Subject: Vacuum sealer for lithium pouch cells

Hello,

We equip battery laboratories and pilot lines. We need a benchtop machine that closes the last open edge of a filled pouch cell by heat, under vacuum, without losing electrolyte. We expect to sell 120 a year. It is a middle-priced product: solid, but not a showpiece.

Cells are up to 180 mm wide along the open edge and 60 to 130 mm long. The seam must be at least 4 mm wide, with its finished thickness settable from 0.1 to 0.25 mm. We need sealing temperatures up to 220 °C, ready within ten minutes, and at least 80 kPa below atmosphere before sealing. One operator should finish 100 cells an hour and be able to watch the cell throughout.

The bench place is 650 wide, 560 deep and 750 mm high, with the machine open. Two people must be able to lift it, so 65 kg at most. It gets 220 V, 50 Hz and up to 1,200 W; compressed air at 6 bar (5 to 8) through 8 mm tube; and our own 20 m³/h pump through a KF16 flange.

Hands must be safe while anything closes. If air or power fails, nothing may drop or stay pressed on the cell. Electrolyte will be spilt and wiped up daily. The machine must meet the European machinery rules.

The builder is a general equipment maker with machining, fabrication, sheet-metal and finishing capacity. Foundries, moulders, extruders and component dealers are within reach.

Regards,
Purchasing, laboratory equipment

---

**What the vacuum and the seam ask for**

I design the chamber for 95 kPa below atmosphere. On a seal line of 388 × 288 mm that is 0.095 × 111,700 = 10.6 kN, far more than any other load. The seam needs about 1 MPa on a land 5 mm wide, so roughly 1 kN, and it must be even to hundredths of a millimetre. The cell has to lie with its mouth uphill, or the electrolyte runs into the seam.

**A bell on a flat deck**

A tub with a flat cover is the obvious chamber. But the sealing head stands 195 mm above its floor. A tub that deep would fill almost the whole 230 mm frame of the cabinet, and it would collect spills. I turn it over: the cabinet's top is a flat deck and the chamber is a hinged bell lid, 400 × 300 × 216 mm. Spills stay on a surface that can be wiped, and the cell is loaded from the front.

A hand-lifted lid would save two cylinders. With an estimated 21 N m of weight about the hinge and 324 mm to the front edge, each lift takes 65 N, a hundred times an hour. Two 20 mm air cylinders do it instead. At 6 bar they push 188 N each on a lever of at least 154 mm: 2 × 188 × 0.154 × 0.9 = 52 N m. They open the lid 38°, which raises its front edge about 200 mm.

**Pressing from below**

The press cylinder could sit on the lid. Then a hot bar and its mains leads would swing over the operator's hands, and the bar's position would depend on how the lid settles on the deck each time. So a 63 mm cylinder hangs under the deck and pushes a yoke down. Two 16 mm shafts carry that pull up through the deck to a beam and the upper bar.

With 5 bar from the wall, a 50 mm cylinder would leave only about 750 N, or 0.8 MPa on the seam. The 63 mm one gives 1,247 N at 4 bar, which its regulator holds at any supply from 5 to 8. Add 80 N of head weight, take off 274 N of lifting springs and 38 N of air pressure on the shafts, and about 1,015 N remains before seal drag: 1,015 / (200 × 4.6) = 1.1 MPa. With the head up, the springs give 202 N against its 80 N, which leaves 122 N to beat the seals' drag when air fails. The beam is steel, 30 × 40 mm. Even with 1,015 N all at its middle it bends about 1,015 × 290³ / (48 × 210,000 × 160,000) = 0.015 mm.

**Holding the gap while everything gets hot**

The bars are copper, to spread the heat of one 500 W cartridge each along a 204 mm land. A bar with its clamp strip weighs about 1.5 kg, and on 220 V the 230 V cartridge gives 457 W, so 1.5 × 385 × 200 / 457 = 253 s brings it to 220 °C, before losses. The cartridge lies in an open channel under the strip and comes out toward the operator, so the bar and its levelling stay put.

Bars and insulators grow with heat. A stop on the frame would turn that growth into a gap error, so the stops stand on the bars themselves, beyond both ends of the land, and shims under the lower pair set the seam's thickness. Each bar is fixed lengthwise at its middle screw; dowels in slots keep it straight as it grows.

**A deck and lid that stay flat**

The deck is 6061 aluminium, 15 mm at its edge and 24 mm under the lid. Treated as a plate held at its edges, the bed bows 0.076 × 0.095 × 288⁴ / (69,000 × 24³) = 0.05 mm. At 15 mm throughout it would bow four times as much and tilt the shaft guides with it.

A lid cut from solid starts as a 70 kg block. A casting needs a pattern and must be tight, which is hard to justify at 120 a year. I weld 12 mm plates. A strip of the back wall sees 0.75 × 0.095 × 193² / 12² = 18 MPa. The front is weaker: if only the 148 of its 376 mm beside the window carry, they see 0.75 × 0.095 × 205² / 12² × 376 / 148 = 53 MPa. Welded 6061 yields at about 115, but the welds' fatigue has to be worked out before release. The walls stand on a rim frame cut from one plate and faced after welding, so no joint crosses the seal. The 6 mm silicone ring lies in a dovetail 4.6 mm deep, which squeezes it 23% and keeps it when the lid lifts. The sloping front carries the window. Electrolyte solvents can craze polycarbonate until it bursts under vacuum, so the window is laminated safety glass. Either of its two toughened 5 mm panes could carry the vacuum alone, at 0.66 × 0.095 × 99² / 5² = 25 MPa, half of the 50 commonly allowed. Glass can't take screws so near its edge; a milled frame holds it between two flat gaskets, and unscrews for replacement.

**Keeping hands out**

Two start buttons stand 262 mm apart, edge to edge; the two-hand standard asks for at least 260 against use by one hand. Against hand and elbow it asks for 550 or shields; the model lacks these, and they must be added. Both must be held while the lid closes. A guard switch keeps the press valve dead with the lid open. Check valves in each lid cylinder's lines hold the lid where it is when air or power goes. A swinging stay props it for service. A fixed guard stands in front of the upper bar. Its ends turn back 52 mm, since a hand beside a flat guard could reach the ends of both bars. A bright shield covers the front of the lower bar.

**Cabinet and processes at 120 a year**

The frame is sawn slotted profile with bought corner brackets; it needs no welding fixture, and the brackets also take the panel screws. Panels are laser-cut flat sheet and powder coated, with the square cut-outs and button holes made 0.4 mm larger for the coat. Sheet brackets and guards are laser cut and bent in one stroke, the finger guard in three. Blocks, plates and bars are milled, round parts turned. Nothing needs a mould.

Cylinders, ball bushes, seals, the window's glass, heaters, instruments, valves, safety relays and fittings are bought.

**Order of assembly**

Switchgear goes on the floor plate first, then the frame round it and the front and rear panels with their units. The deck is built up on the bench with its head, lowered on, and joined by plugs, hoses and an earth wire through the open sides. The welded and coated lid is pinned on, then its cylinders are fitted. The side panels close the cabinet.

**Check against the brief**

The start buttons' shields and the changes asked for below are still missing from the model that follows. All hold up its release; lid, gate and the bars' backs can hurt someone.

- Cells 180 wide, 60 to 130 long: met; the land is 204 long and the cell stop travels from 40 to 150.
- Seam at least 4 wide: met, 4.6 flat after the land's edges are broken, and about 4.5 where the dowels' play lets the two lands cross.
- Thickness 0.1 to 0.25: settable by changing the shims, in steps of 0.05. The 0.2 pair is fitted; pairs of 0.1, 0.15 and 0.25 come in the box. Evenness to be tested.
- 220 °C, ready in ten minutes: the bars are rated to 250 °C; warm-up to be tested.
- 80 kPa below atmosphere: the vacuum switch releases the press at 90; to be tested for leaks.
- 100 an hour: to be tested. A cycle is estimated at 21 s, 10 of them pumping 17 L at 4 L/s, but only with a pump much faster than that line. The customer's 20 m³/h is 5.6 L/s, so pumping may take 16 s and leave 9 s for loading. If that is too short, the line's 8 mm bore must be widened.
- Watching the cell: partly missed. The 228 × 88 opening shows the cell's body, but the finger guard hides the seam from a standing operator. The guard needs a toughened glass front, and the lid a new shape that puts a window in a standing eye's sight line, which now meets the edge between its front and top.
- Space: met; about 564 × 501 × 660 with the lid open, of 650 × 560 × 750. The screens asked for below must fit in the 86 left in width.
- 65 kg: met on paper. The pieces add up to about 58 kg; to be weighed with the parts still missing, which have 7 kg left.
- 1,200 W: met, 1,050 W. Air and pump connections: met; the press works at 4 bar, so a supply of 5 is enough. The seam is to be tested.
- Hands safe while anything closes: partly missed. The guard switch keeps the press still until the lid is shut. The lid can catch a second person's hands, and the operator's too: it shuts some 110 mm from the buttons, where ISO 13855 asks for 250 plus 1.6 per millisecond of stopping time. Fixed screens outside the lid's cylinders must close off its sides, and a pressure-sensitive edge along its front must reopen it at a touch, except over the last millimetres, where it meets the deck itself. The screens' height, their room for the swinging hoses and the edge's safety circuit have to be worked out. To be assessed.
- Electrolyte: the shelf slopes 15° down from the bars, and the shaft seals' mouths stand 12 above the deck; loss under vacuum and resistance to spills to be tested.
- Failure of air or power: springs lift the bar and check valves hold the lid; to be tested.
- Machinery rules: to be assessed.
- Price: not costed.

The weak spots come from my own choices. The pouch needs a gate in the finger guard, and a finger can still reach the hot bars through it. The gate must shrink to a slot that stops fingers, sized by ISO 13857 and the thickest cell; if none fits, the guard must stand further from the bars, where a wider slot is allowed, and a tray with a handle must carry the cell in. A hand that goes round behind the guard's ends can still touch the bars' backs; a fixed cover must close them off, with room for the moving leads. Shims can only be changed cold. Shafts and ball bushes need vacuum grease twice a year, and renewing the shaft seals means unpinning the lid.

design.py (build123d, millimetres) builds the pieces and their assembly, and ends with product, the parts list, where each made piece names the folder of its shop programs. Its other words: bodies: what moves as one, the first standing still; joins: how the copies of a body hold; joints: a tree, each at 0 in the pose drawn; stops: copies that meet at the end of a range; loops: pins that close a linkage; springs: their two ends; order: each copy with the way it comes from, and how far; show: about six seconds of the product at work; yearly: how many are made in a year; spec: the ratings, loads, sizes and flows of such a product; drives: what moves each axis; tools: tool points with their payload; harnesses: wires and cables with their ends, holds and runs, cut to length. Part 1 of 6:

FILE: design.py
"""Benchtop vacuum heat sealer for pouch cells.

A hinged bell lid shuts on the deck of a control cabinet. Under it, a cylinder below the deck pulls a heated
copper bar down onto a fixed one. x = 0 is the middle, y = 0 the cabinet's front, z = 0 the bench.
"""

from collections import namedtuple
from math import acos, asin, atan2, copysign, cos, degrees, dist, hypot, radians, sin, sqrt, tan

from build123d import *


X, Y, Z = Vector(1, 0, 0), Vector(0, 1, 0), Vector(0, 0, 1)
LOW, HIGH = (Align.CENTER, Align.CENTER, Align.MIN), (Align.CENTER, Align.CENTER, Align.MAX)
BOTH = (-1, 1)

# ---------------------------------------------------------------- standards
G18, G14, G38 = 9.73, 13.16, 16.66  # ISO 228 G1/8, G1/4 and G3/8
PITCH = {3: 0.5, 4: 0.7, 5: 0.8, 6: 1, 8: 1.25, 10: 1.5, 12: 1, 20: 1.5, 22: 1.5, 30: 1.5, G18: 0.907, G14: 1.337, G38: 1.337}
CLEAR = {3: 3.4, 4: 4.5, 5: 5.5, 6: 6.6, 8: 9}  # ISO 273, medium
COUNTERBORE = {5: 10, 6: 11}
EDGE_BREAK = 0.3  # on cut edges that a hand meets
RELIEF = {5: (3.7, 1.6), 6: (4.4, 1.6), 8: (6, 2), 10: (7.7, 2), 20: (17.7, 2), G38: (14.5, 2)}  # DIN 76 thread undercut: diameter, floor
CAP_HEAD = {3: (5.5, 2.5), 4: (7, 3), 5: (8.5, 4), 6: (10, 5), 8: (13, 6)}  # ISO 4762: head, key
BUTTON_HEAD = {4: (7.6, 2.2, 2.5), 6: (10.5, 3.3, 4)}  # ISO 7380: head, height, key
PAN_HEAD = {3: (5.6, 2.4), 4: (8, 3.1)}  # ISO 7045: head, height
WASHER = {4: (4.3, 9, 0.8), 5: (5.3, 10, 1), 6: (6.4, 12, 1.6)}  # ISO 7089: bore, outside, thickness
LOCK_WASHER = {4: (4.3, 7, 0.5), 5: (5.3, 9, 0.6)}  # ribbed conical washers, pressed flat: bore, outside, thickness
BAR_WASHER = (8.8, 1.6, 1.6)  # DIN 7980 M5: outside, width, thickness
FITTING_STUD = {G18: (6, 13, 5), G14: (7, 16, 5.5), G38: (8, 20, 6)}  # push-in fittings: thread length, across flats, hexagon height
FITTING_BODY = {6: (12.8, 14, 21, 19), 8: (15, 15.5, 23.5, 21), 12: (20.5, 18, 30, 26)}  # across, elbow's axis, its reach, straight height
FITTING_GRIP, FITTING_BORE = {6: 14, 8: 14, 12: 23}, {6: 4, 8: 6, 12: 8}  # depth of the tube's socket, and the passage behind it

# ---------------------------------------------------------------- cabinet
FRAME_W, FRAME_H = 470, 230
FRAME_D = 400
PROFILE, PROFILE_R = 30, 2
SLOT_MOUTH, SLOT_LIP, SLOT_WIDE, SLOT_SIDE, SLOT_FLOOR, PROFILE_CORE = 6.2, 3, 16.3, 4.8, 9.75, 5  # slot I6
POST_THREAD = 20
STRIP_W, STRIP_T, STRIP_DEEP, STRIP_BARB = 7, 0.8, 4.6, 0.4
FOOT_D, FOOT_SOLE, FOOT_H, FOOT_X = 29, 23, 19, 195
FOOT_SEAT, FOOT_IN = 4, 40
FLOOR_T, DECK_T, DECK_R = 6, 15, 3
FLOOR_Z = FOOT_H + FLOOR_T
FRAME_TOP = FLOOR_Z + FRAME_H
DECK_Z = FRAME_TOP + DECK_T
BED_T = 24  # under the lid the deck is thicker and hangs between the rails, so that the vacuum hardly bows it
BED_Z = DECK_Z - BED_T
MID_Z = FLOOR_Z + FRAME_H / 2
OPEN_W, OPEN_D, OPEN_H = FRAME_W - 2 * PROFILE, FRAME_D - 2 * PROFILE, FRAME_H - 2 * PROFILE
POSTS = [(s * (FRAME_W - PROFILE) / 2, y) for y in (PROFILE / 2, FRAME_D - PROFILE / 2) for s in BOTH]
FEET = [(s * FOOT_X, y) for y in (FOOT_IN, FRAME_D - FOOT_IN) for s in BOTH]
CORNER_LEG, CORNER_T, CORNER_W, CORNER_SCREW = 28, 4, 24, 18
PANEL_T, PANEL_SET, PANEL_GAP, PANEL_SCREW_IN = 2, 1, 0.4, 11
PANEL_STOP_L, PANEL_STOP_T = 280, 3  # backs a panel's long edge between two corner brackets
PANEL_STOP_LEG, PANEL_STOP_BARB = 0.6, 0.3  # its cap is too stiff to give, so the legs alone bend as it snaps in
VENT_SLOT, VENT_PITCH, VENTS = (40, 4), 10, 9
SIDE_VENTS, REAR_VENTS = [(30, -35), (30, 35)], [(20, -35), (20, 35)]
GUARD_LEG, GUARD_H, GUARD_T, GUARD_R, GUARD_SCREW, GUARD_SCREW_Z = 76, 51, 2, 10, 66, 8

# ---------------------------------------------------------------- front panel, from its middle
UPPER_ROW, LOWER_ROW, COLUMN, START_X = 45, -35, 70, 151
STARTS = [(s * START_X, UPPER_ROW) for s in BOTH]
CONTROLLERS = [(0, UPPER_ROW), (0, LOWER_ROW)]
GAUGE, TIMER = (-COLUMN, UPPER_ROW), (COLUMN, UPPER_ROW)
METER, POWER, STOP = (-COLUMN, LOWER_ROW), (COLUMN, LOWER_ROW), (2 * COLUMN, LOWER_ROW)
CUTOUT, BUTTON_HOLE = 45, 22.3  # IEC 61554 and IEC 60947-5-1
METER_CUTOUT, GAUGE_HOLE = 36, 41
COAT_ROOM = 0.4  # a panel's close cut-outs are cut this much larger, and have their standard sizes once powder coated
CONTROLLER_BEZEL, TIMER_BEZEL, METER_BEZEL, GAUGE_BEZEL = (48, 48, 5), (50, 52, 8), (40, 40, 4), (46, 7)
CONTROLLER_DEEP, TIMER_DEEP, METER_DEEP, GAUGE_DEEP, BUTTON_DEEP = 70, 80, 30, 34, 47
COLLAR_D, COLLAR_H, START_D, STOP_D, BUTTON_TRAVEL = 29, 9, 40, 37, 4
BUTTON_BARREL = 14  # threaded to its end

# ---------------------------------------------------------------- lid
LID_W, LID_H, LID_Y, LID_LEAN, LID_LAND = 400, 216, 50, 20, 4.5
LID_D, WALL, RIM_STOCK = 300, 12, 1  # the rim's stock is faced off after welding
RIM_H, RIM_R, RIM_BEVEL = WALL - RIM_STOCK, 6.5, 3  # the rim's frame, its inside corners, and the bevel for its seam with the walls
WALL_THREAD = 8.2  # blind, so that the lid stays tight
WINDOW_W, WINDOW_H, WINDOW_T, WINDOW_R, WINDOW_BEVEL, WINDOW_UP = 250, 110, 11.5, 6, 1, 120  # laminated glass
OPENING_W, OPENING_H, OPENING_R = 228, 88, 3.5
WINDOW_PITCH, WINDOW_ROW = 66, 62
WINDOW_SCREWS = [(i * WINDOW_PITCH, j * WINDOW_ROW) for j in (-1, 0, 1) for i in range(-2, 3) if j or abs(i) == 2]
WINDOW_FRAME, WINDOW_LIP, WINDOW_PLAY, WINDOW_GASKET = (284, 150), 2.5, 0.5, 2
WINDOW_GAP = 1  # between frame and lid, so that the frame bears on the glass however thick that comes
WINDOW_TOP = 2 * WINDOW_GASKET + WINDOW_T + WINDOW_LIP
RIM_LINE, RIM_CORD = (LID_W - WALL, LID_D - WALL, 10), 6
RIM_FLOOR, RIM_DEEP, RIM_FLANK, RIM_ENTRY = 10, 4.6, 60, 10.5  # dovetail groove that keeps the ring when the lid lifts
RIM_SLACK = RIM_FLOOR - RIM_DEEP / tan(radians(RIM_FLANK)) - RIM_CORD / sin(radians(RIM_FLANK))
RIM_RING = (RIM_LINE[0] - RIM_SLACK, RIM_LINE[1] - RIM_SLACK, RIM_LINE[2] - RIM_SLACK / 2)  # stretched onto the groove's inner flank
HINGE_X, HINGE_BACK, HINGE_UP = 130, 24, 22
HINGE_Y, HINGE_Z = LID_Y + LID_D + HINGE_BACK, DECK_Z + HINGE_UP
LUG_W, LUG_R, LUG_FOOT, LUG_H, LUG_SCREWS = 20, 13, 13, 60, (28, 50)
HINGE_BUSH, PIVOT_BUSH = (10, 16, 10, 22, 3), (10, 12, 7, 18, 1)  # bore, outside, length, flange, its thickness
END_PLAY, JOURNAL = 0.2, 9.96
PIN_HEAD, PIN_TIP, CLIP_GROOVE = (14, 3), 4, (8, 1.1)  # groove for DIN 6799 8
EAR_T, EAR_R, BLOCK_L, BASE_T, BLOCK_SCREW = 10, 12, 84, 8, 33
EAR_IN = LUG_W / 2 + HINGE_BUSH[4] + END_PLAY
EAR_OUT = EAR_IN + EAR_T
LID_SWITCH, LID_SWITCH_D, LID_SWITCH_L, LID_SWITCH_UP = (181, 37), 12, 40, 16  # guard switch, through the deck behind the right corner guard
LID_SWITCH_NUT, LID_SWITCH_CABLE = (17, 4), 3.2
MAGNET, MAGNET_UP, MAGNET_SCREW, MAGNET_GRIP = (36, 13, 26), 17, 11, 9  # on the lid's front, over the guard switch

# ---------------------------------------------------------------- lid cylinders, ISO 6432 20 x 125
CYL_X, CYL_LEAN = 246.5, 11
ANCHOR_Y, ANCHOR_UP, ANCHOR_W, ANCHOR_L, ANCHOR_R, ANCHOR_ROOT, ANCHOR_SCREW = 200, 23, 28, 56, 10, 3, 19
CYL_BORE, CYL_STROKE, CYL_L, CYL_TUBE, CYL_CAP, CYL_CAP_L, CYL_FLATS = 20, 125, 197, 21.3, 29, 16, 24
CYL_NOSE, CYL_NOSE_L, CYL_TAIL, CYL_TAIL_L, CYL_ROD, CYL_ROD_OUT, CYL_THREAD_L = 22, 20, 20, 22, 8, 44, 20
NOSE_HOLE, NOSE_NUT = CYL_NOSE + 0.2, (27, 7)  # nut: across flats, height; a deep socket passes between it and the lower elbow
CYL_PORTS = (CYL_CAP_L / 2, CYL_L - CYL_CAP_L / 2)
CYL_SPARE = 11  # stroke left with the lid shut, so that the cylinders pull it onto its seal
ROD_END_L, ROD_END_IN, BALL_D, BALL_W = 36, 13, 15.9, 12  # ISO 12240-4 series K, M8
CYL_SHOULDER = ROD_END_L - ROD_END_IN + CYL_ROD_OUT + CYL_SPARE  # from the rod end's eye
SWIVEL_W, SWIVEL_T, SWIVEL_LEG, SWIVEL_IN, SWIVEL_OUT, SWIVEL_DROP = 32, 6, 8, 25, 16, 34
HUB_D, HUB_L, STUD_D, STUD_PCD, STUD_THREAD, STUD_SINK = 20, 15, 42, 29, 10, 9
STUD_L = CYL_X - SWIVEL_IN - LID_W / 2 + PIVOT_BUSH[4] + END_PLAY
STUD_FLANGE = STUD_L - HUB_L - 2 * (PIVOT_BUSH[4] + END_PLAY)
REED_UP, REED, BAND_T, BAND_W, BAND_GAP = 153, (7, 7, 24), 0.5, 7, 3
REED_OUT = (CYL_TUBE + REED[0]) / 2 + BAND_T
REED_CABLE, TIE_UP, TIE_TURN, TIE_TAIL, TIE_DROOP = 3.2, 115, 20, 12, 30  # a tie under the switch takes the pull off its lead
TIE_W, TIE_T, TIE_HEAD = 3.6, 1.2, (4.6, 6.4, 6.2)
TIED_CABLE = ((CYL_TUBE + REED_CABLE) / 2, 0)

# The lid's opening follows from the triangle of hinge, anchor and swivel pivot.
LINK = CYL_SHOULDER - SWIVEL_DROP
ANCHOR_ARM = hypot(HINGE_Y - ANCHOR_Y, ANCHOR_UP - HINGE_UP)
PIVOT_ARM = hypot(HINGE_Y - ANCHOR_Y - LINK * sin(radians(CYL_LEAN)), ANCHOR_UP - HINGE_UP + LINK * cos(radians(CYL_LEAN)))
SHUT, OPEN = (degrees(acos((ANCHOR_ARM**2 + PIVOT_ARM**2 - link**2) / (2 * ANCHOR_ARM * PIVOT_ARM))) for link in (LINK, LINK + CYL_STROKE - CYL_SPARE))
BUFFER_GIVE = 2  # degrees by which the lid meets its buffers before the pistons would meet their end caps
LID_OPEN = round(OPEN - SHUT - BUFFER_GIVE)
LID_STROKE = round(sqrt(ANCHOR_ARM**2 + PIVOT_ARM**2 - 2 * ANCHOR_ARM * PIVOT_ARM * cos(radians(SHUT + LID_OPEN))) - LINK, 1)

# ---------------------------------------------------------------- the open lid's buffers and its stay
BUFFER_X, BUFFER_UP, BUFFER_D, BUFFER_H, BUFFER_PLATE, BUFFER_STUD = 72, 70, 25, 15, 2, 10  # they meet the lid's back this far above the hinge
BUFFER_SOLE, BUFFER_HEAD, BUFFER_ROOT, BUFFER_SCREW_YS = (-20, 25), (26, 16), 7, (-14, -2)  # their posts, from the hinge toward the rear
STAY_L, STAY_T, STAY_R, STAY_W, STAY_SLOT, STAY_HORNS, STAY_TIP = 97, 4, 9, 24, 12.4, (2, 15), 1.5
STAY_SHOULDER, STAY_HEAD, STAY_THREAD = 8, (13, 3.1), 9  # DIN 923 M6 x 4
STAY_PIN_ARM, STAY_PIN_D, STAY_PIN_L = 137, 12, 18  # on the lid's left side, level with the hinge
# At rest the tip of the stay's long horn lies on the deck; swung back, that horn leans on the open lid's pin.
STAY_TOE = (STAY_L + STAY_HORNS[1] - STAY_TIP, STAY_W / 2 - STAY_TIP)
STAY_DROOP = degrees(asin((ANCHOR_UP - STAY_TIP) / hypot(*STAY_TOE)) - atan2(STAY_TOE[1], STAY_TOE[0]))
STAY_SWING = round(STAY_DROOP + degrees(atan2(HINGE_UP - ANCHOR_UP + STAY_PIN_ARM * sin(radians(LID_OPEN)),
                                              ANCHOR_Y - HINGE_Y + STAY_PIN_ARM * cos(radians(LID_OPEN)))), 1)

# ---------------------------------------------------------------- sealing head
HEAD_Y, SEAL_Z, OPEN_GAP, SEAL_T = 270, 345, 20, 0.2
HEAD_TRAVEL = OPEN_GAP - SEAL_T
BAR_L, BAR_W, BAR_H, LAND_L, LAND_W, LAND_H, LAND_EDGE = 240, 25, 34, 204, 5, 3, 0.2
BAR_FRONT, BAR_REAR = -LAND_W / 2, BAR_W - LAND_W / 2  # the land is the bar's front edge, and lies in the plane of the shafts
BAR_SCREWS = [(k * 75, 16) for k in (-1, 0, 1)]
HEATER_D, HEATER_L, HEATER_UP, HEATER_PLUG = 8, 230, 17.5, (5.5, -6, 5)  # plug: diameter, from, to
CLAMP_W, CLAMP_T, CLAMP_UP, CLAMP_PLAY, CLAMP_HEEL, CLAMP_RELIEF = 20, 8, 13.5, 0.5, 1.5, 0.3  # the strip that holds a heater
CLAMP_SCREW_XS, CLAMP_SCREW_UP, CLAMP_SINK = [k * 32 for k in (-3, -1, 1, 3)], 9.5, 9
CLAMP_BED_L, CLAMP_NECK = HEATER_L + 1, 6  # the strip's bed narrows at both ends, so that the heater can't creep out
HEATER_Y = BAR_FRONT + CLAMP_T
BAR_PROBE_X, BAR_CUTOUT_X, CUTOUT_PITCH, CUTOUT_H, BAR_EARTH_X = -20, 20, 24, 14, -85  # on the bar's rear face
INSULATOR_T, BAR_GRIP, GROWTH_HOLE = 10, 7, 6.5
HOLDER_L, HOLDER_W = 200, 40  # the seats of pedestal and carrier, flush with the bars at the rear
HOLDER_Y = BAR_REAR - HOLDER_W / 2
SHIELD_T, SHIELD_GAP, SHIELD_FOOT, SHIELD_SET = 1, 2, 13, 1.5  # stands off the lower bar's front, and ends short of the land
SHIELD_Y, SHIELD_SCREWS = BAR_FRONT - SHIELD_GAP, [(k * 62, -8) for k in (-1, 0, 1)]
FINGER_GUARD_Y, FINGER_GUARD_T, FINGER_GUARD_FOOT, FINGER_GUARD_R = 243, 3, 22, 5  # stands on the deck, and touches nothing hot
FINGER_GUARD_GATE, FINGER_GUARD_SCREWS = (240, 93), [(s * 140, -14) for s in BOTH]  # shelf and pouch pass the gate
FINGER_GUARD_END, FINGER_GUARD_END_UP = 52, 8  # its ends turn back past the bars, and begin above the bend of its feet
PEDESTAL_L, PEDESTAL_EAR = 260, 12
PEDESTAL_H = SEAL_Z - BAR_H - INSULATOR_T - DECK_Z
PEDESTAL_DOWELS, DOWEL = [(s * 125, HOLDER_Y) for s in BOTH], (4, 16)  # ISO 2338
PEDESTAL_SLOT_DEEP = DOWEL[1] / 2 + 1
PEDESTAL_SCREWS = [(x, y + s * 12) for x, y in PEDESTAL_DOWELS for s in BOTH]
BAR_DOWELS, BAR_DOWEL_L, CARRIER_DOWELS = [(s * 55, 16) for s in BOTH], 24, [(s * 45, 0) for s in BOTH]  # ISO 2338; they bring both lands into line
DOWEL_SET, DOWEL_SLOT, DOWEL_SLOT_DEEP = 10, (7, 4.03), 5  # the slots lie along the bar, which grows with its heat
CARRIER_T, LEVEL_GAP, DRAW_X, DRAW_SEAT, LEVEL_SCREW_L = 14, 2, 74, 23, 20
LEVEL_SCREWS = [(i * 88, j * 8) for i in BOTH for j in BOTH]
UPPER_BAR_Z = SEAL_Z + OPEN_GAP + BAR_H
CARRIER_Z = UPPER_BAR_Z + INSULATOR_T
BEAM_Z = CARRIER_Z + CARRIER_T + LEVEL_GAP
BEAM_L, BEAM_W, BEAM_H, BEAM_END_H, BEAM_BACK_L, BEAM_ROOT, BEAM_SEAT = 320, 30, 40, 24, 240, 3, 16.03
SHAFT_X, SHAFT_D, SHAFT_SEAT, SHAFT_LEAD, SHAFT_THREAD, SHAFT_HOLE = 145, 16, 5, 2.5, 18, 16.5  # LM16 shaft, g6 over its chrome as sold
GAP_STOP_D, GAP_STOP_STUD, GAP_STOP_FLATS = 10, 6.5, (8, 2.5)
SHAFT_GLAND_D, SHAFT_GLAND_UP, SHAFT_GLAND_DOWN, SHAFT_GLAND_LEAD = 26, 12, 14, 1  # its mouth stands above spilt electrolyte
SHAFT_GLAND_FLANGE, SHAFT_GLAND_FLATS, SHAFT_GLAND_T, SHAFT_GLAND_HOLES = 48, 29, 5, [(0, s * 19) for s in BOTH]
SHAFT_GLAND_RING, SHAFT_GLAND_GROOVE, SHAFT_GLAND_RING_DOWN = (22, 2), (22.8, 2.7), 4
CUP_D, CUP_H, CUP_GROOVE = 22, 5, 6  # U-cup 16 x 22 x 5
WIPER_T, WIPER_NOSE, WIPER_H = 2, 17.6, 7  # the lift spring holds its flange down on the gland
SPRING_D, SPRING_WIRE, SPRING_COILS, SPRING_FREE = 23, 2.5, 22, 197  # 100 N each lift the 80 N head against its seals when the air fails
SPRING_Z = DECK_Z + SHAFT_GLAND_UP + WIPER_T
SPRING_FITTED = BEAM_Z - SPRING_Z
BUSH_D, BUSH_L = 28, 70  # LM16 long
GUIDE_D, GUIDE_L, GUIDE_FLANGE, GUIDE_FLANGE_T, GUIDE_PCD, BUSH_DOWN = 42, 81, 64, 8, 52, 7
SPIGOT_D, SPIGOT_H = SHAFT_GLAND_D - 0.03, BED_T - SHAFT_GLAND_DOWN - END_PLAY  # gland and guide housing share one bore in the deck
GUIDE_HOLE_TURN = 65  # from x, so that the flange's blind threads pass the pedestal's
CIRCLIP_GROOVE = (29.4, 1.3)  # DIN 472 28
GREASE_GROOVE, GREASE_SPOT, GREASE_THREAD = (29.4, 16), (10, 0.7), (6, 5.5)  # round the bush; flat and thread of a DIN 71412 nipple
GREASE_DOWN = 6  # below the bush's middle, so that the gun passes under the side rail
RAM_SIDE, RAM_L, RAM_HOLES, RAM_ROD, RAM_ROD_OUT, RAM_PORT = 76, 74, 56.5, 16, 8, 8.2  # ISO 21287 63 x 25
RAM_SLOT_MOUTH, RAM_SLOT_LIP, RAM_SLOT_WIDE, RAM_SLOT_DEEP = 5.2, 1, 6.4, 4.5  # T-slot for cylinder switches
HEAD_SWITCH_L, HEAD_SWITCH_LEAD, HEAD_SWITCH_ZS = 22, (-8, 0, 3), (21, 51)  # they sense the piston with the head up and down
YOKE_L, YOKE_W, YOKE_H = 320, 30, 25
FLOAT_COLLAR, FLOAT_COLLAR_H, FLOAT_FLATS, FLOAT_NECK, FLOAT_HOLE, FLOAT_THREAD = 24, 6, 19, 12, 13, 14
RAM_END_Z = BED_Z - RAM_L - RAM_ROD_OUT
YOKE_TOP = RAM_END_Z - FLOAT_COLLAR_H
SHAFT_L = BEAM_Z + SHAFT_SEAT - YOKE_TOP
SHAFTS = [(s * SHAFT_X, HEAD_Y) for s in BOTH]
GAP_STOPS = [(s * 113, BAR_FRONT + GAP_STOP_D / 2) for s in BOTH]  # on the bars themselves, beyond both ends of the land
RAM_SCREWS = [(i * RAM_HOLES / 2, HEAD_Y + j * RAM_HOLES / 2) for i in BOTH for j in BOTH]

# ---------------------------------------------------------------- cell shelf; lengths run downhill from the seal
SHELF_SLOPE, SHELF_W, SHELF_T, SHELF_FROM, SHELF_TO, SHELF_CLEAR, SHELF_ADJUST = 15, 220, 3, 4, 195, 4, 3
SHELF_Y = HEAD_Y - LAND_W
SHELF_RAIL, SHELF_RAIL_Y, SHELF_SCREW_Y, SHELF_SCREW_UP, RAIL_SCREW_Y, RAIL_GRIP = (15, 90, 20), 195, 33, 14, 14, 12
FENCE_AT, FENCE_RANGE, FENCE_W, FENCE_H, FENCE_T, FENCE_R = 120, (40, 150), 202, 12, 10, 3.5
FENCE_EAR, FENCE_FOOT, FENCE_SCREW = (7, 20), (76, 36), (25, 22)  # the ears keep the widest cell within the land
FENCE_KEY, FENCE_KEY_PLAY = (8, 2.5), 0.2  # as long as the foot; it runs in the shelf's middle slot and keeps the stop square
NUT_BAR, THUMB_SCREW_L = (66, 12, 5), 20

# ---------------------------------------------------------------- ports, air and vacuum
VACUUM_PORT, VENT_PORT, SENSE_PORT = (-130, 130), (130, 130), (-125, 85)
STRAINER_H, STRAINER_THREAD, STRAINER_WINDOW = 20, 6, (6.5, 10)  # keep spilt electrolyte and scraps of film out of the ports
FEEDTHROUGHS, M20_HOLE = [(-165, 316), (-60, 316)], 20.5  # heaters; thermocouples and cut-outs
POTTING_D, POTTING_TOP, POTTING_END, CONDUCTOR_D, CONDUCTOR_PCD = 14, 5, -BED_T, 1, 7.5
SOCKET_D, SOCKET_L, INSERT_D, FEEDTHROUGH_END = 17, 10, 11, -BED_T - 7  # an M17 socket at each end
FEEDTHROUGH_LEADS = [("H1", "N1", "PE1", "PE2", "N2", "H2"), ("a1", "b1", "a2", "b2", "c1", "d1", "c2", "d2")]
FILTER_X, FILTER_Z, REGULATOR_BODY, REGULATOR_HALF, REGULATOR_NECK, REGULATOR_HOLE = 264.5, 176, 40, 24, 11.5, 30.5
KNOB_D = 28  # passes the 28.4 bore of the M30 x 1.5 panel nut
KNOB_CAGE = (20, 18)  # the spring cage that a regulator's knob turns on
FILTER_Y, FILTER_BRACKET_W, FILTER_BRACKET_H, FILTER_BRACKET_T, FILTER_SCREW, FILTER_SCREW_DOWN = 150, 50, 72, 3, 18, 63
SLEEVE_VALVE_L, SLEEVE_D, SLEEVE_L, SLEEVE_TRAVEL = 48, 27, 25, 7
GROMMET_HOLE, GLAND_HOLE, GLAND_PITCH, REAR_GLAND = 20, 12.2, 1.5, (135, 58)
OUTLET_ELBOW_W, OUTLET_ELBOW_H, OUTLET_ELBOW_REACH = 17, 18, 17  # turns the filter's outlet through the panel
GROMMET_Y = FILTER_Y + REGULATOR_BODY / 2 + OUTLET_ELBOW_H
CHECK_BODY, CHECK_PITCH, CHECK_BOSS, CHECK_LEAN = (48, 36, 22), 25, 15, 15  # hold the lid where it stands when air or power is cut
CHECK_SCREW, CHECK_ROW, CHECK_BUTTON = 17, 12.5, (6, 10)  # two screws, and between them the release button, which stands out of the panel
CHECK_VALVES = [(-s * 172.5, 40) for s in BOTH]  # one for each lid cylinder, from the rear panel's middle
CHECK_PORTS = [(u + s * CHECK_PITCH / 2, v) for u, v in CHECK_VALVES for s in BOTH]  # seen from behind, the left one shuts and the right one opens
CHECK_SCREWS = [(u + s * CHECK_SCREW, v - CHECK_ROW) for u, v in CHECK_VALVES for s in BOTH]
CHECK_BUTTONS = [(u, v - CHECK_ROW) for u, v in CHECK_VALVES]
SECOND_NEEDLE = 12  # from a lid throttle's stud
SADDLE, SADDLE_FLOOR, SADDLES = (22, 16, 9), 2.5, [(s * 219, 366) for s in BOTH]  # hold the lid's hoses near its hinge
TIE_BASE = (19, 19, 4.5)
SEAL_REGULATOR, PUMP_STUB, INLET = (-70, 35), (110, 10), (165, -15)  # from the rear panel's middle
VENT_OUTLET, VENT_HOLE, BULKHEAD_HEX, BULKHEAD_THREAD, BULKHEAD_L = (-180, -5), 22.5, (27, 5), 12, 34  # the chamber breathes outside the cabinet
INLET_CUTOUT, INLET_SCREW = (27.5, 47.5), 20  # IEC 60320 C14 with switch and fuse
KF_D, KF_RIM, KF_RECESS, KF_RECESS_H, KF_BACK, KF_TUBE, KF_BORE = 30, 3, 17.2, 2.5, 15, 20, 16  # ISO 2861 KF16
STUB_OUT, STUB_COLLAR, STUB_COLLAR_T, STUB_FLATS, STUB_THREAD, STUB_NIPPLE, STUB_BORE = 30, 28, 6, 24, 10, 10, 10
SEAT_VALVE_L, SEAT_VALVE_W, SEAT_PORT, SEAT_ORIFICE, SEAT_COIL_W, SEAT_COIL_H = 52, 26, 12, 10, 32, 36  # vacuum and vent valves
NIPPLE_H, NIPPLE_THREAD, SILENCER_L = 6, 8, {G18: 17, G38: 36}
VALVE_Y, VALVE_Z, LID_VALVE_X, SEAL_VALVE_X = 308, 92, 115, -9.5
VALVE_BODY, VALVE_OUTLET, VALVE_EXHAUST, VALVE_HOLES = (60, 27, 18), 9.5, 16, [(-8, -9), (8, -9)]
VALVE_BRACKET_X, VALVE_BRACKET, VALVE_BRACKET_SCREW = 53, (190, 28, 76), (80, 19)

# ---------------------------------------------------------------- electrics on the floor plate
DIN_Y, DIN_L, DIN_W, DIN_H, DIN_SCREWS = 165, 380, 35, 7.5, (-182, 0, 182)  # EN 60715 TH35
DUCT_YS, DUCT, DUCT_SCREW = (80, 250), (370, 25, 40), 150
LOOP_SLOT, LOOP_GAP = 62.5, 25  # fingers are broken out where the front panel's two service loops leave the duct
LOOP_X, LOOP_Y, LOOP_L = 98, 48, 275  # the loops let the front panel come 150 out with all its wires on
PANEL_MAINS_Z, PANEL_TRUNK_Z, PANEL_START_Z = 138, 145, 158  # the looms on its back, between the two rows of units
BREAKER_X, CONTACTOR_X, SUPPLY_X, SAFETY_X, TWO_HAND_X, PLC_X, END_STOP_XS = -158, -55, -16, 87, 110, 151.5, (-180, 185.5)
TERMINAL_W, END_PLATE_W = 6.2, 2.2
TERMINAL_STRIPS = {-137: {"PE": 3, "L": 3, "N": 3}, 3.5: {"S": 3, "P": 4, "M": 4}}  # first terminal; rows, each closed by an end plate
TERMINAL_ROWS = {row: [first + (sum(list(rows.values())[:k]) + n) * TERMINAL_W + k * END_PLATE_W for n in range(count)]
                 for first, rows in TERMINAL_STRIPS.items() for k, (row, count) in enumerate(rows.items())}
TERMINAL_XS = {f"{row}{k}": x for row, xs in TERMINAL_ROWS.items() for k, x in enumerate(xs, 1)}
BRIDGE_W, BRIDGE_H, BRIDGE_PIN = 3, 8, (2, 1.5, 11)  # plug-in bridges join the rows L, N, P (+24 V) and M (0 V)
CAGE_W, CAGE_L, CAGE_BORE, CAGE_SET, CURRENT_BAR_T, BRIDGE_GRIP = 3.6, 8, 2.4, 1, 1.5, 0.04  # clamps of terminals and breaker
RELAYS, RELAY_PITCH, EARTH_STUD = [(-140, 320), (-85, 320)], 47.6, (-185, 330)
DECK_EARTH, FRONT_EARTH, REAR_EARTH = (-190, 325), (-140, -35), (125, -50)  # the panels' from their middles
SIDE_EARTH_Y, SIDE_EARTH_Z = 170, 75  # the side panels' earth studs
STRAP_X = 48  # the lid's earth strap lies along the hinge, from the lid at the left to the deck at the right
WELD_STUD_L, WELD_FLANGE = 10, (5.5, 1)  # ISO 13918 PT M4
LEAD_CLIP_XS, LEAD_CLIP_BORE, PROBE_CLIP_BORE = (-90, -14), 4, 3  # on the carrier's rear face, for the upper bar's leads
LEAD_CLIP_REACH, LEAD_CLIP_T = 9, 0.6
DECK_PLUGS = {"deck": (172, 100, 150), "guard": (192, 100, 170)}  # where the deck's wiring parts from the cabinet's, inside the right panel


# ================================================================ features
def at(point, axis=Z, x=None):
    """A place whose own z lies along axis."""
    return Location(Plane(origin=point, x_dir=x or (Y if abs(Vector(axis).X) > 0.9 else X), z_dir=axis))


def level(points, z, axis=Z, x=None):
    """Places at the points (x, y), all at one height."""
    return [at((u, v, z), axis, x) for u, v in points]


def ring_of(diameter, count=4, start=45):
    return [(diameter / 2 * cos(radians(start + 360 / count * k)), diameter / 2 * sin(radians(start + 360 / count * k))) for k in range(count)]


def disc(d, z0, z1, mode=Mode.ADD):
    with Locations((0, 0, (z0 + z1) / 2)):
        Cylinder(d / 2, abs(z1 - z0), mode=mode)


def slab(w, h, z0, z1, centre=(0, 0), mode=Mode.ADD):
    with Locations((*centre, (z0 + z1) / 2)):
        Box(w, h, abs(z1 - z0), mode=mode)


def hexagon(flats, z0, z1, mode=Mode.ADD):
    with BuildSketch(Plane.XY.offset(z0), mode=Mode.PRIVATE) as outline:
        RegularPolygon(flats / 2, 6, major_radius=False)
    extrude(outline.sketch, amount=z1 - z0, mode=mode)


def turned(*points, mode=Mode.ADD):
    """The outline (diameter, z), revolved about z."""
    with BuildSketch(Plane.XZ, mode=Mode.PRIVATE) as outline:
        Polygon(*[(d / 2, z) for d, z in points], align=None)
    revolve(outline.sketch, Axis.Z, mode=mode)


def male_thread(d, shoulder, tip):
    """The outline (diameter, z) of a thread from its shoulder to its tip, with its relief and both chamfers."""
    (root, floor), way = RELIEF[d], copysign(1, tip - shoulder)
    flank = (d - root) / 2
    return [(root, shoulder), (root, shoulder + way * floor), (d, shoulder + way * (floor + flank)), (d, tip - way * flank), (root, tip)]


def spanner_flats(across, z0, z1):
    for s in BOTH:
        slab(across, 2 * across, z0, z1, (s * across, 0), Mode.SUBTRACT)


def drilled(places, d, depth):
    with Locations(*places):
        Cylinder(d / 2, depth, align=HIGH, mode=Mode.SUBTRACT)


def thread_core(d):
    return {G38: 15}.get(d, round(d - PITCH[d], 1))


def thread_name(d, pitch=None):
    return {G18: "G1/8", G14: "G1/4"}.get(d, f"M{d:g}x{pitch or PITCH[d]:g}")


def tapped(places, d, depth):
    """Blind threads, with the core drilled on for the tap's lead."""
    drilled(places, d, depth)
    drilled(places, thread_core(d), depth + 1.5 * PITCH[d])


def reamed(places, d, depth):
    """Blind H7 holes, with the pilot drilled on for the reamer's lead."""
    drilled(places, d, depth)
    drilled(places, d - 0.2, depth + 1)


def dowel_slots(points, depth=DOWEL_SLOT_DEEP):
    """Slots along x in the underside, z = 0."""
    with BuildSketch(mode=Mode.PRIVATE) as slots:
        with Locations(*points):
            SlotOverall(*DOWEL_SLOT)
    extrude(slots.sketch, amount=depth, mode=Mode.SUBTRACT)


def counterbored(places, screw, sunk, depth, hole=None):
    drilled(places, COUNTERBORE[screw], sunk)
    drilled(places, hole or CLEAR[screw], depth)


# ================================================================ cabinet
def profile_section():
    top = PROFILE / 2
    half = [(SLOT_MOUTH / 2, top), (SLOT_MOUTH / 2, top - SLOT_LIP), (SLOT_WIDE / 2, top - SLOT_LIP), (SLOT_WIDE / 2, top - SLOT_SIDE),
            (SLOT_WIDE / 2 - SLOT_FLOOR + SLOT_SIDE, top - SLOT_FLOOR)]
    with BuildSketch(mode=Mode.PRIVATE) as section:
        RectangleRounded(PROFILE, PROFILE, PROFILE_R)
        with PolarLocations(0, 4):
            Polygon(*half[::-1], *[(-u, v) for u, v in half], align=None, mode=Mode.SUBTRACT)
        Circle(PROFILE_CORE / 2, mode=Mode.SUBTRACT)
    return section.sketch


def make_post():
    with BuildPart() as post:
        extrude(profile_section(), amount=FRAME_H)
        drilled([at((0, 0, FRAME_H)), at((0, 0, 0), -Z)], 6, POST_THREAD)
    return post.part


def make_cross_rail():
    with BuildPart() as rail:
        extrude(profile_section(), amount=OPEN_W / 2, both=True)
    return rail.part


def make_side_rail():
    with BuildPart() as rail:
        extrude(profile_section(), amount=OPEN_D / 2, both=True)
    return rail.part


def strip_outline(width, thickness, leg_t, barb):
    """A cap over the slot, on two barbed legs that catch under its lips."""
    leg = SLOT_MOUTH / 2
    half = [(leg - leg_t, 0), (leg - leg_t, -STRIP_DEEP), (leg - STRIP_BARB / 2, -STRIP_DEEP), (leg + barb, -SLOT_LIP), (leg, -SLOT_LIP),
            (leg, 0), (width / 2, 0), (width / 2, thickness)]
    return half + [(-u, v) for u, v in half[::-1]]


def slot_strip(length, cap=(STRIP_W, STRIP_T), legs=(STRIP_T, STRIP_BARB)):
    with BuildPart() as strip:
        with BuildSketch():
            Polygon(*strip_outline(*cap, *legs), align=None)
        extrude(amount=length / 2, both=True)
    return strip.part


def make_post_strip():
    return slot_strip(FRAME_H)


def make_cross_strip():
    return slot_strip(OPEN_W)


def make_side_strip():
    return slot_strip(OPEN_D)


def make_panel_stop():
    return slot_strip(PANEL_STOP_L, (CORNER_W, PANEL_STOP_T), (PANEL_STOP_LEG, PANEL_STOP_BARB))


DIN_RAIL_SCREWS = [(x, DIN_Y) for x in DIN_SCREWS]
DUCT_SCREWS = [(s * DUCT_SCREW, y) for y in DUCT_YS for s in BOTH]
RELAY_SCREWS = [(x, y + s * RELAY_PITCH / 2) for x, y in RELAYS for s in BOTH]
VALVE_BRACKET_SCREWS = [(VALVE_BRACKET_X + s * VALVE_BRACKET_SCREW[0], VALVE_Y - VALVE_BRACKET_SCREW[1]) for s in BOTH]


def make_floor_plate():
    with BuildPart() as floor:
        slab(FRAME_W, FRAME_D, -FLOOR_T, 0, (0, FRAME_D / 2))
        fillet(floor.edges().filter_by(Axis.Z), PROFILE_R)  # flush with the posts' corners
        drilled(level(POSTS, 0), CLEAR[6], FLOOR_T)
        drilled(level([*FEET, EARTH_STUD], 0), 5, FLOOR_T)  # M5
        drilled(level(DIN_RAIL_SCREWS + DUCT_SCREWS + RELAY_SCREWS + VALVE_BRACKET_SCREWS, 0), 4, FLOOR_T)  # M4
    return floor.part


def panel_screws(opening):
    return [(i * (opening / 2 - PANEL_SCREW_IN), j * (OPEN_H / 2 - PANEL_SCREW_IN)) for j in BOTH for i in BOTH]


def panel_blank(opening, vents=()):
    """A panel for an opening of the frame, seen from outside, with its screw holes and vent slots."""
    with BuildSketch(mode=Mode.PRIVATE) as blank:
        RectangleRounded(opening - 2 * PANEL_GAP, OPEN_H - 2 * PANEL_GAP, 1)
        with Locations(*panel_screws(opening)):
            Circle(CLEAR[4] / 2, mode=Mode.SUBTRACT)
        for field in vents:
            with Locations(field), GridLocations(VENT_PITCH, 0, VENTS, 1):
                SlotOverall(*VENT_SLOT, rotation=90, mode=Mode.SUBTRACT)
    return blank.sketch


def on_right(y, z):
    """Where a place lies on the right panel, seen from outside."""
    return y - FRAME_D / 2, z - MID_Z


def make_front_panel():
    with BuildPart() as panel:
        with BuildSketch():
            add(panel_blank(OPEN_W))
            with Locations(*CONTROLLERS, TIMER):
                Rectangle(CUTOUT + COAT_ROOM, CUTOUT + COAT_ROOM, mode=Mode.SUBTRACT)
            with Locations(METER):
                Rectangle(METER_CUTOUT + COAT_ROOM, METER_CUTOUT + COAT_ROOM, mode=Mode.SUBTRACT)
            with Locations(GAUGE):
                Circle(GAUGE_HOLE / 2, mode=Mode.SUBTRACT)
            with Locations(*STARTS, POWER, STOP):
                Circle((BUTTON_HOLE + COAT_ROOM) / 2, mode=Mode.SUBTRACT)
        extrude(amount=-PANEL_T)
    return panel.part


FILTER_SCREWS = [on_right(FILTER_Y + s * FILTER_SCREW, FILTER_Z + REGULATOR_HALF - FILTER_SCREW_DOWN) for s in BOTH]


def make_right_panel():
    with BuildPart() as panel:
        extrude(panel_blank(OPEN_D), amount=-PANEL_T)
        drilled(level([on_right(GROMMET_Y, FILTER_Z)], 0), GROMMET_HOLE, PANEL_T)
        drilled(level(FILTER_SCREWS, 0), CLEAR[4], PANEL_T)
    return panel.part


def make_left_panel():
    with BuildPart() as panel:
        extrude(panel_blank(OPEN_D, SIDE_VENTS), amount=-PANEL_T)
    return panel.part


INLET_SCREWS = [(INLET[0] + s * INLET_SCREW, INLET[1]) for s in BOTH]


def make_rear_panel():
    with BuildPart() as panel:
        extrude(panel_blank(OPEN_W, REAR_VENTS), amount=-PANEL_T)
        drilled(level([SEAL_REGULATOR], 0), REGULATOR_HOLE, PANEL_T)
        drilled(level([PUMP_STUB], 0), M20_HOLE, PANEL_T)
        drilled(level(CHECK_PORTS, 0), CHECK_BOSS + 0.5, PANEL_T)
        drilled(level(CHECK_SCREWS, 0), CLEAR[4], PANEL_T)
        drilled(level(CHECK_BUTTONS, 0), CHECK_BUTTON[0] + 1.5, PANEL_T)
        drilled(level([VENT_OUTLET], 0), VENT_HOLE, PANEL_T)
        drilled(level([REAR_GLAND], 0), GLAND_HOLE + COAT_ROOM, PANEL_T)
        slab(*INLET_CUTOUT, -PANEL_T, 0, INLET, Mode.SUBTRACT)
        drilled(level(INLET_SCREWS, 0), CLEAR[3], PANEL_T)
    return panel.part


def make_corner_guard():
    """An angle round the deck's corner, which is the origin; its legs run along x and y."""
    with BuildPart() as guard:
        with BuildSketch() as section:
            Polygon((-GUARD_T, -GUARD_T), (GUARD_LEG, -GUARD_T), (GUARD_LEG, 0), (0, 0), (0, GUARD_LEG), (-GUARD_T, GUARD_LEG), align=None)
            fillet(section.vertices().sort_by_distance((-GUARD_T, -GUARD_T))[0], 2 * GUARD_T)
            fillet(section.vertices().sort_by_distance((0, 0))[0], GUARD_T)
        extrude(amount=GUARD_H)
        top = guard.edges().group_by(Axis.Z)[-1]
        fillet([top.sort_by(Axis.X)[-1], top.sort_by(Axis.Y)[-1]], GUARD_R)
        drilled(GUARD_HOLES, CLEAR[4], GUARD_T)
    return guard.part


GUARD_HOLES = [at((GUARD_SCREW, -GUARD_T, GUARD_SCREW_Z), -Y), at((-GUARD_T, GUARD_SCREW, GUARD_SCREW_Z), -X)]
GUARDS = [at((-FRAME_W / 2, 0, -DECK_T)), at((FRAME_W / 2, 0, -DECK_T), Z, Y)]  # on the deck
ANCHOR_X = CYL_X - (BALL_W + ANCHOR_W) / 2
ANCHOR_SCREWS = [(i * ANCHOR_X, ANCHOR_Y + j * ANCHOR_SCREW) for i in BOTH for j in BOTH]
BLOCK_SCREWS = [(i * HINGE_X + j * BLOCK_SCREW, HINGE_Y) for i in BOTH for j in BOTH]
GUIDE_HOLES = [(i * GUIDE_PCD / 2 * cos(radians(GUIDE_HOLE_TURN)), j * GUIDE_PCD / 2 * sin(radians(GUIDE_HOLE_TURN))) for i in BOTH for j in BOTH]
GUIDE_SCREWS = [(x + u, y + v) for x, y in SHAFTS for u, v in GUIDE_HOLES]
SHELF_RAILS = [(s * (SHELF_W - SHELF_RAIL[0]) / 2, SHELF_RAIL_Y) for s in BOTH]
SHELF_RAIL_SCREWS = [(x, y + s * RAIL_SCREW_Y) for x, y in SHELF_RAILS for s in BOTH]
PEDESTAL_FIXINGS, DECK_DOWELS = ([(x, HEAD_Y + y) for x, y in points] for points in (PEDESTAL_SCREWS, PEDESTAL_DOWELS))
BUFFER_SCREWS = [(s * BUFFER_X, HINGE_Y + y) for s in BOTH for y in BUFFER_SCREW_YS]
SHAFT_GLAND_SCREWS = [(x + u, y + v) for x, y in SHAFTS for u, v in SHAFT_GLAND_HOLES]
FINGER_GUARD_FIXINGS = [(x, FINGER_GUARD_Y + y) for x, y in FINGER_GUARD_SCREWS]


def make_deck():
    """The chamber's floor, top face on z = 0. Inside the rim seal every screw hole is blind."""
    with BuildPart() as deck:
        with BuildSketch():
            with Locations((0, FRAME_D / 2)):
                RectangleRounded(FRAME_W, FRAME_D, DECK_R)
        extrude(amount=-DECK_T)
        slab(LID_W, LID_D, -BED_T, 0, (0, LID_Y + LID_D / 2))
        with BuildSketch(mode=Mode.PRIVATE) as rim:
            with Locations((0, LID_Y + LID_D / 2)):
                RectangleRounded(*RIM_LINE)
        entry = (0, LID_Y + LID_D - WALL / 2, 0)
        with BuildSketch(Plane(entry, Y, X)):
            Trapezoid(RIM_FLOOR, RIM_DEEP, RIM_FLANK, align=(Align.CENTER, Align.MAX))
        sweep(path=rim.sketch.wire(), mode=Mode.SUBTRACT)
        drilled([at(entry)], RIM_ENTRY, RIM_DEEP)  # lets the cutter in, and a pick under the ring
        counterbored(level(POSTS, 0), 6, 6.5, DECK_T)
        tapped([guard * hole * Pos(0, 0, -GUARD_T) for guard in GUARDS for hole in GUARD_HOLES], 4, 10)
        drilled(level(ANCHOR_SCREWS + BLOCK_SCREWS + BUFFER_SCREWS, 0), 6, DECK_T)  # M6; they also take the eye bolts that lift the deck
        tapped(level(PEDESTAL_FIXINGS + SHELF_RAIL_SCREWS, 0), 5, 9.5)
        reamed(level(DECK_DOWELS, 0), DOWEL[0], DOWEL[1] / 2 + 0.5)
        with Locations(*level(SHAFTS, 0)):  # H7, with a lead for the glands' O-rings
            CounterSinkHole(SHAFT_GLAND_D / 2, SHAFT_GLAND_D / 2 + SHAFT_GLAND_LEAD, BED_T, counter_sink_angle=90)
        tapped(level(GUIDE_SCREWS, -BED_T, -Z), 5, 9.5)
        tapped(level(RAM_SCREWS, -BED_T, -Z), 6, 15)
        tapped(level([*SADDLES, *SHAFT_GLAND_SCREWS, *FINGER_GUARD_FIXINGS, (STRAP_X, HINGE_Y)], 0) + level([DECK_EARTH], -BED_T, -Z), 4, 8.5)
        drilled(level([VACUUM_PORT, VENT_PORT], 0), G38, BED_T)
        drilled(level([SENSE_PORT], 0), G18, BED_T)
        drilled(level(FEEDTHROUGHS, 0), M20_HOLE, BED_T)
        drilled(level([LID_SWITCH], 0), LID_SWITCH_D, DECK_T)  # M12 x 1
    return deck.part


def bent_angle(a, b, t):
    """The section of a sheet angle, bent at a radius of one thickness; its outer corner is the origin."""
    with BuildSketch(mode=Mode.PRIVATE) as section:
        Polygon((0, 0), (a, 0), (a, t), (t, t), (t, b), (0, b), align=None)
        fillet(section.vertices().sort_by_distance((0, 0))[0], 2 * t)
        fillet(section.vertices().sort_by_distance((t, t))[0], t)
    return section.sketch


FILTER_OUT = FILTER_X - FRAME_W / 2 + PANEL_SET  # from the right panel to the regulator's axis

def make_filter_bracket():
    """Hangs the filter regulator on the right panel: the wall leg lies on x = 0, the top on z = 0."""
    with BuildPart() as bracket:
        with BuildSketch(Plane((0, 0, 0), X, Y)):
            add(bent_angle(FILTER_OUT + REGULATOR_BODY / 2, FILTER_BRACKET_H + FILTER_BRACKET_T, FILTER_BRACKET_T))
        extrude(amount=FILTER_BRACKET_W / 2, both=True)
        fillet(bracket.edges().filter_by(Axis.Z).group_by(Axis.X)[-1], REGULATOR_BODY / 2)
        drilled([at((FILTER_OUT, 0, 0))], REGULATOR_HOLE, FILTER_BRACKET_T)
        drilled([at((FILTER_BRACKET_T, s * FILTER_SCREW, -FILTER_BRACKET_T - FILTER_SCREW_DOWN), X) for s in BOTH], CLEAR[4], FILTER_BRACKET_T)
    return bracket.part


def make_valve_bracket():
    length, foot, height = VALVE_BRACKET
    with BuildPart() as bracket:
        with BuildSketch(Plane((0, 0, 0), -Y, -X)):
            add(bent_angle(foot, height, PANEL_T))
        extrude(amount=length / 2, both=True)
        drilled(level([(s * VALVE_BRACKET_SCREW[0], -VALVE_BRACKET_SCREW[1]) for s in BOTH], PANEL_T), CLEAR[4], PANEL_T)
        drilled([at((x - VALVE_BRACKET_X + u, 0, VALVE_Z - FLOOR_Z + v), Y) for x in (LID_VALVE_X, SEAL_VALVE_X) for u, v in VALVE_HOLES], CLEAR[3], PANEL_T)
    return bracket.part


def make_pump_stub():
    """KF16 flange outside the rear panel, M20 x 1.5 through it, G3/8 into the vacuum valve."""
    root = STUB_OUT - KF_RIM - (KF_D - KF_TUBE) / 2 * tan(radians(KF_BACK))
    end = -STUB_THREAD - STUB_NIPPLE
    with BuildPart() as stub:
        turned((STUB_BORE, STUB_OUT), (KF_D, STUB_OUT), (KF_D, STUB_OUT - KF_RIM), (KF_TUBE, root), (KF_TUBE, STUB_COLLAR_T), (STUB_COLLAR, STUB_COLLAR_T),
               (STUB_COLLAR, 0), *male_thread(20, 0, -STUB_THREAD), *male_thread(G38, -STUB_THREAD, end), (STUB_BORE, end))
        drilled([at((0, 0, STUB_OUT))], KF_BORE, STUB_OUT - STUB_COLLAR_T)
        drilled([at((0, 0, STUB_OUT))], KF_RECESS, KF_RECESS_H)
        *_, collar, flange = stub.edges().filter_by(GeomType.CIRCLE).group_by(SortBy.RADIUS)
        mouth = stub.faces().sort_by(Axis.Z)[-1].inner_wires()[0].edges()
        chamfer(collar + flange + mouth, EDGE_BREAK)
        spanner_flats(STUB_FLATS, 0, STUB_COLLAR_T)
    return stub.part


# ================================================================ lid
def outer_front(height):
    """How far the outside of the lid's front lies behind its front edge, at a height above the deck."""
    return (height - LID_LAND) * tan(radians(LID_LEAN))


def inner_front(height):
    return outer_front(height) + WALL / cos(radians(LID_LEAN))


def make_lid_rim():
    """A frame in one piece under the four walls, so that no joint crosses the seal. Its sealing face lies on z = 0, its front edge on y = 0."""
    behind = (Align.CENTER, Align.MIN)
    with BuildPart() as rim:
        with BuildSketch(Plane.YZ):
            Polygon((0, 0), (LID_D, 0), (LID_D, RIM_H), (outer_front(RIM_H), RIM_H), (0, LID_LAND), align=None)
        extrude(amount=LID_W / 2, both=True)
        with BuildSketch():
            with Locations((0, inner_front(RIM_H))):
                RectangleRounded(LID_W - 2 * WALL, LID_D - WALL - inner_front(RIM_H), RIM_R, align=behind)
        extrude(amount=RIM_H, mode=Mode.SUBTRACT)
        chamfer(rim.faces().sort_by(Axis.Z)[-1].inner_wires()[0].edges(), RIM_BEVEL)
    return rim.part


def make_lid_front():
    """The sloping plate, outer face on z = 0; y runs up the slope from where it meets the rim's upright land."""
    foot, rise = RIM_H - LID_LAND, LID_H - LID_LAND
    with BuildPart() as plate:
        with BuildSketch(Plane.YZ):
            Polygon((outer_front(RIM_H), foot), (inner_front(RIM_H), foot), (inner_front(LID_H), rise), (outer_front(LID_H), rise), align=None, rotation=LID_LEAN - 90)
        extrude(amount=LID_W / 2, both=True)
        with BuildSketch():
            with Locations((0, WINDOW_UP)):
                RectangleRounded(OPENING_W, OPENING_H, OPENING_R)
        extrude(amount=-WALL, mode=Mode.SUBTRACT)
        tapped(level([(x, WINDOW_UP + y) for x, y in WINDOW_SCREWS], 0), 5, WALL_THREAD)
        tapped(level([(LID_SWITCH[0] + s * MAGNET_SCREW, MAGNET_UP) for s in BOTH], 0), 4, WALL_THREAD)
    return plate.part


def make_lid_top():
    with BuildPart() as plate:
        with BuildSketch(Plane.YZ):
            Polygon((inner_front(LID_H - WALL), -WALL), (LID_D, -WALL), (LID_D, 0), (inner_front(LID_H), 0), align=None)
        extrude(amount=LID_W / 2, both=True)
    return plate.part


def make_lid_back():
    """Outer face on z = 0; the deck lies at y = 0."""
    with BuildPart() as plate:
        slab(LID_W, LID_H - WALL - RIM_H, -WALL, 0, (0, (LID_H - WALL + RIM_H) / 2))
        tapped(level([(s * HINGE_X, HINGE_UP + up) for s in BOTH for up in LUG_SCREWS], 0), 5, WALL_THREAD)
        tapped([at((STRAP_X, HINGE_UP, 0))], 4, WALL_THREAD)
    return plate.part


PIVOT = (ANCHOR_Y - LID_Y + LINK * sin(radians(CYL_LEAN)), ANCHOR_UP + LINK * cos(radians(CYL_LEAN)))  # on the lid's side


def make_lid_right():
    """Outer face on z = 0; the deck lies at y = 0, and x runs back from the lid's front edge."""
    with BuildPart() as plate:
        with BuildSketch():
            Polygon((inner_front(RIM_H), RIM_H), (LID_D - WALL, RIM_H), (LID_D - WALL, LID_H - WALL), (inner_front(LID_H - WALL), LID_H - WALL), align=None)
        extrude(amount=-WALL)
        tapped(level([(PIVOT[0] + u, PIVOT[1] + v) for u, v in ring_of(STUD_PCD)], 0), 4, WALL_THREAD)
    return plate.part


def make_lid_left():
    side = make_lid_right()
    with BuildPart() as plate:
        add(side)
        tapped([at((HINGE_Y - STAY_PIN_ARM - LID_Y, HINGE_UP, 0))], 5, WALL_THREAD)
        mirror(about=Plane.YZ, mode=Mode.REPLACE)
    return plate.part


def make_window():
    with BuildPart() as window:
        with BuildSketch():
            RectangleRounded(WINDOW_W, WINDOW_H, WINDOW_R)
        extrude(amount=WINDOW_T)
    return window.part


def make_window_gasket():
    """One lies under the glass and seals it, the other cushions it under the frame."""
    with BuildPart() as gasket:
        with BuildSketch():
            RectangleRounded(WINDOW_W, WINDOW_H, WINDOW_R)
            RectangleRounded(OPENING_W, OPENING_H, OPENING_R, mode=Mode.SUBTRACT)
        extrude(amount=WINDOW_GASKET)
    return gasket.part
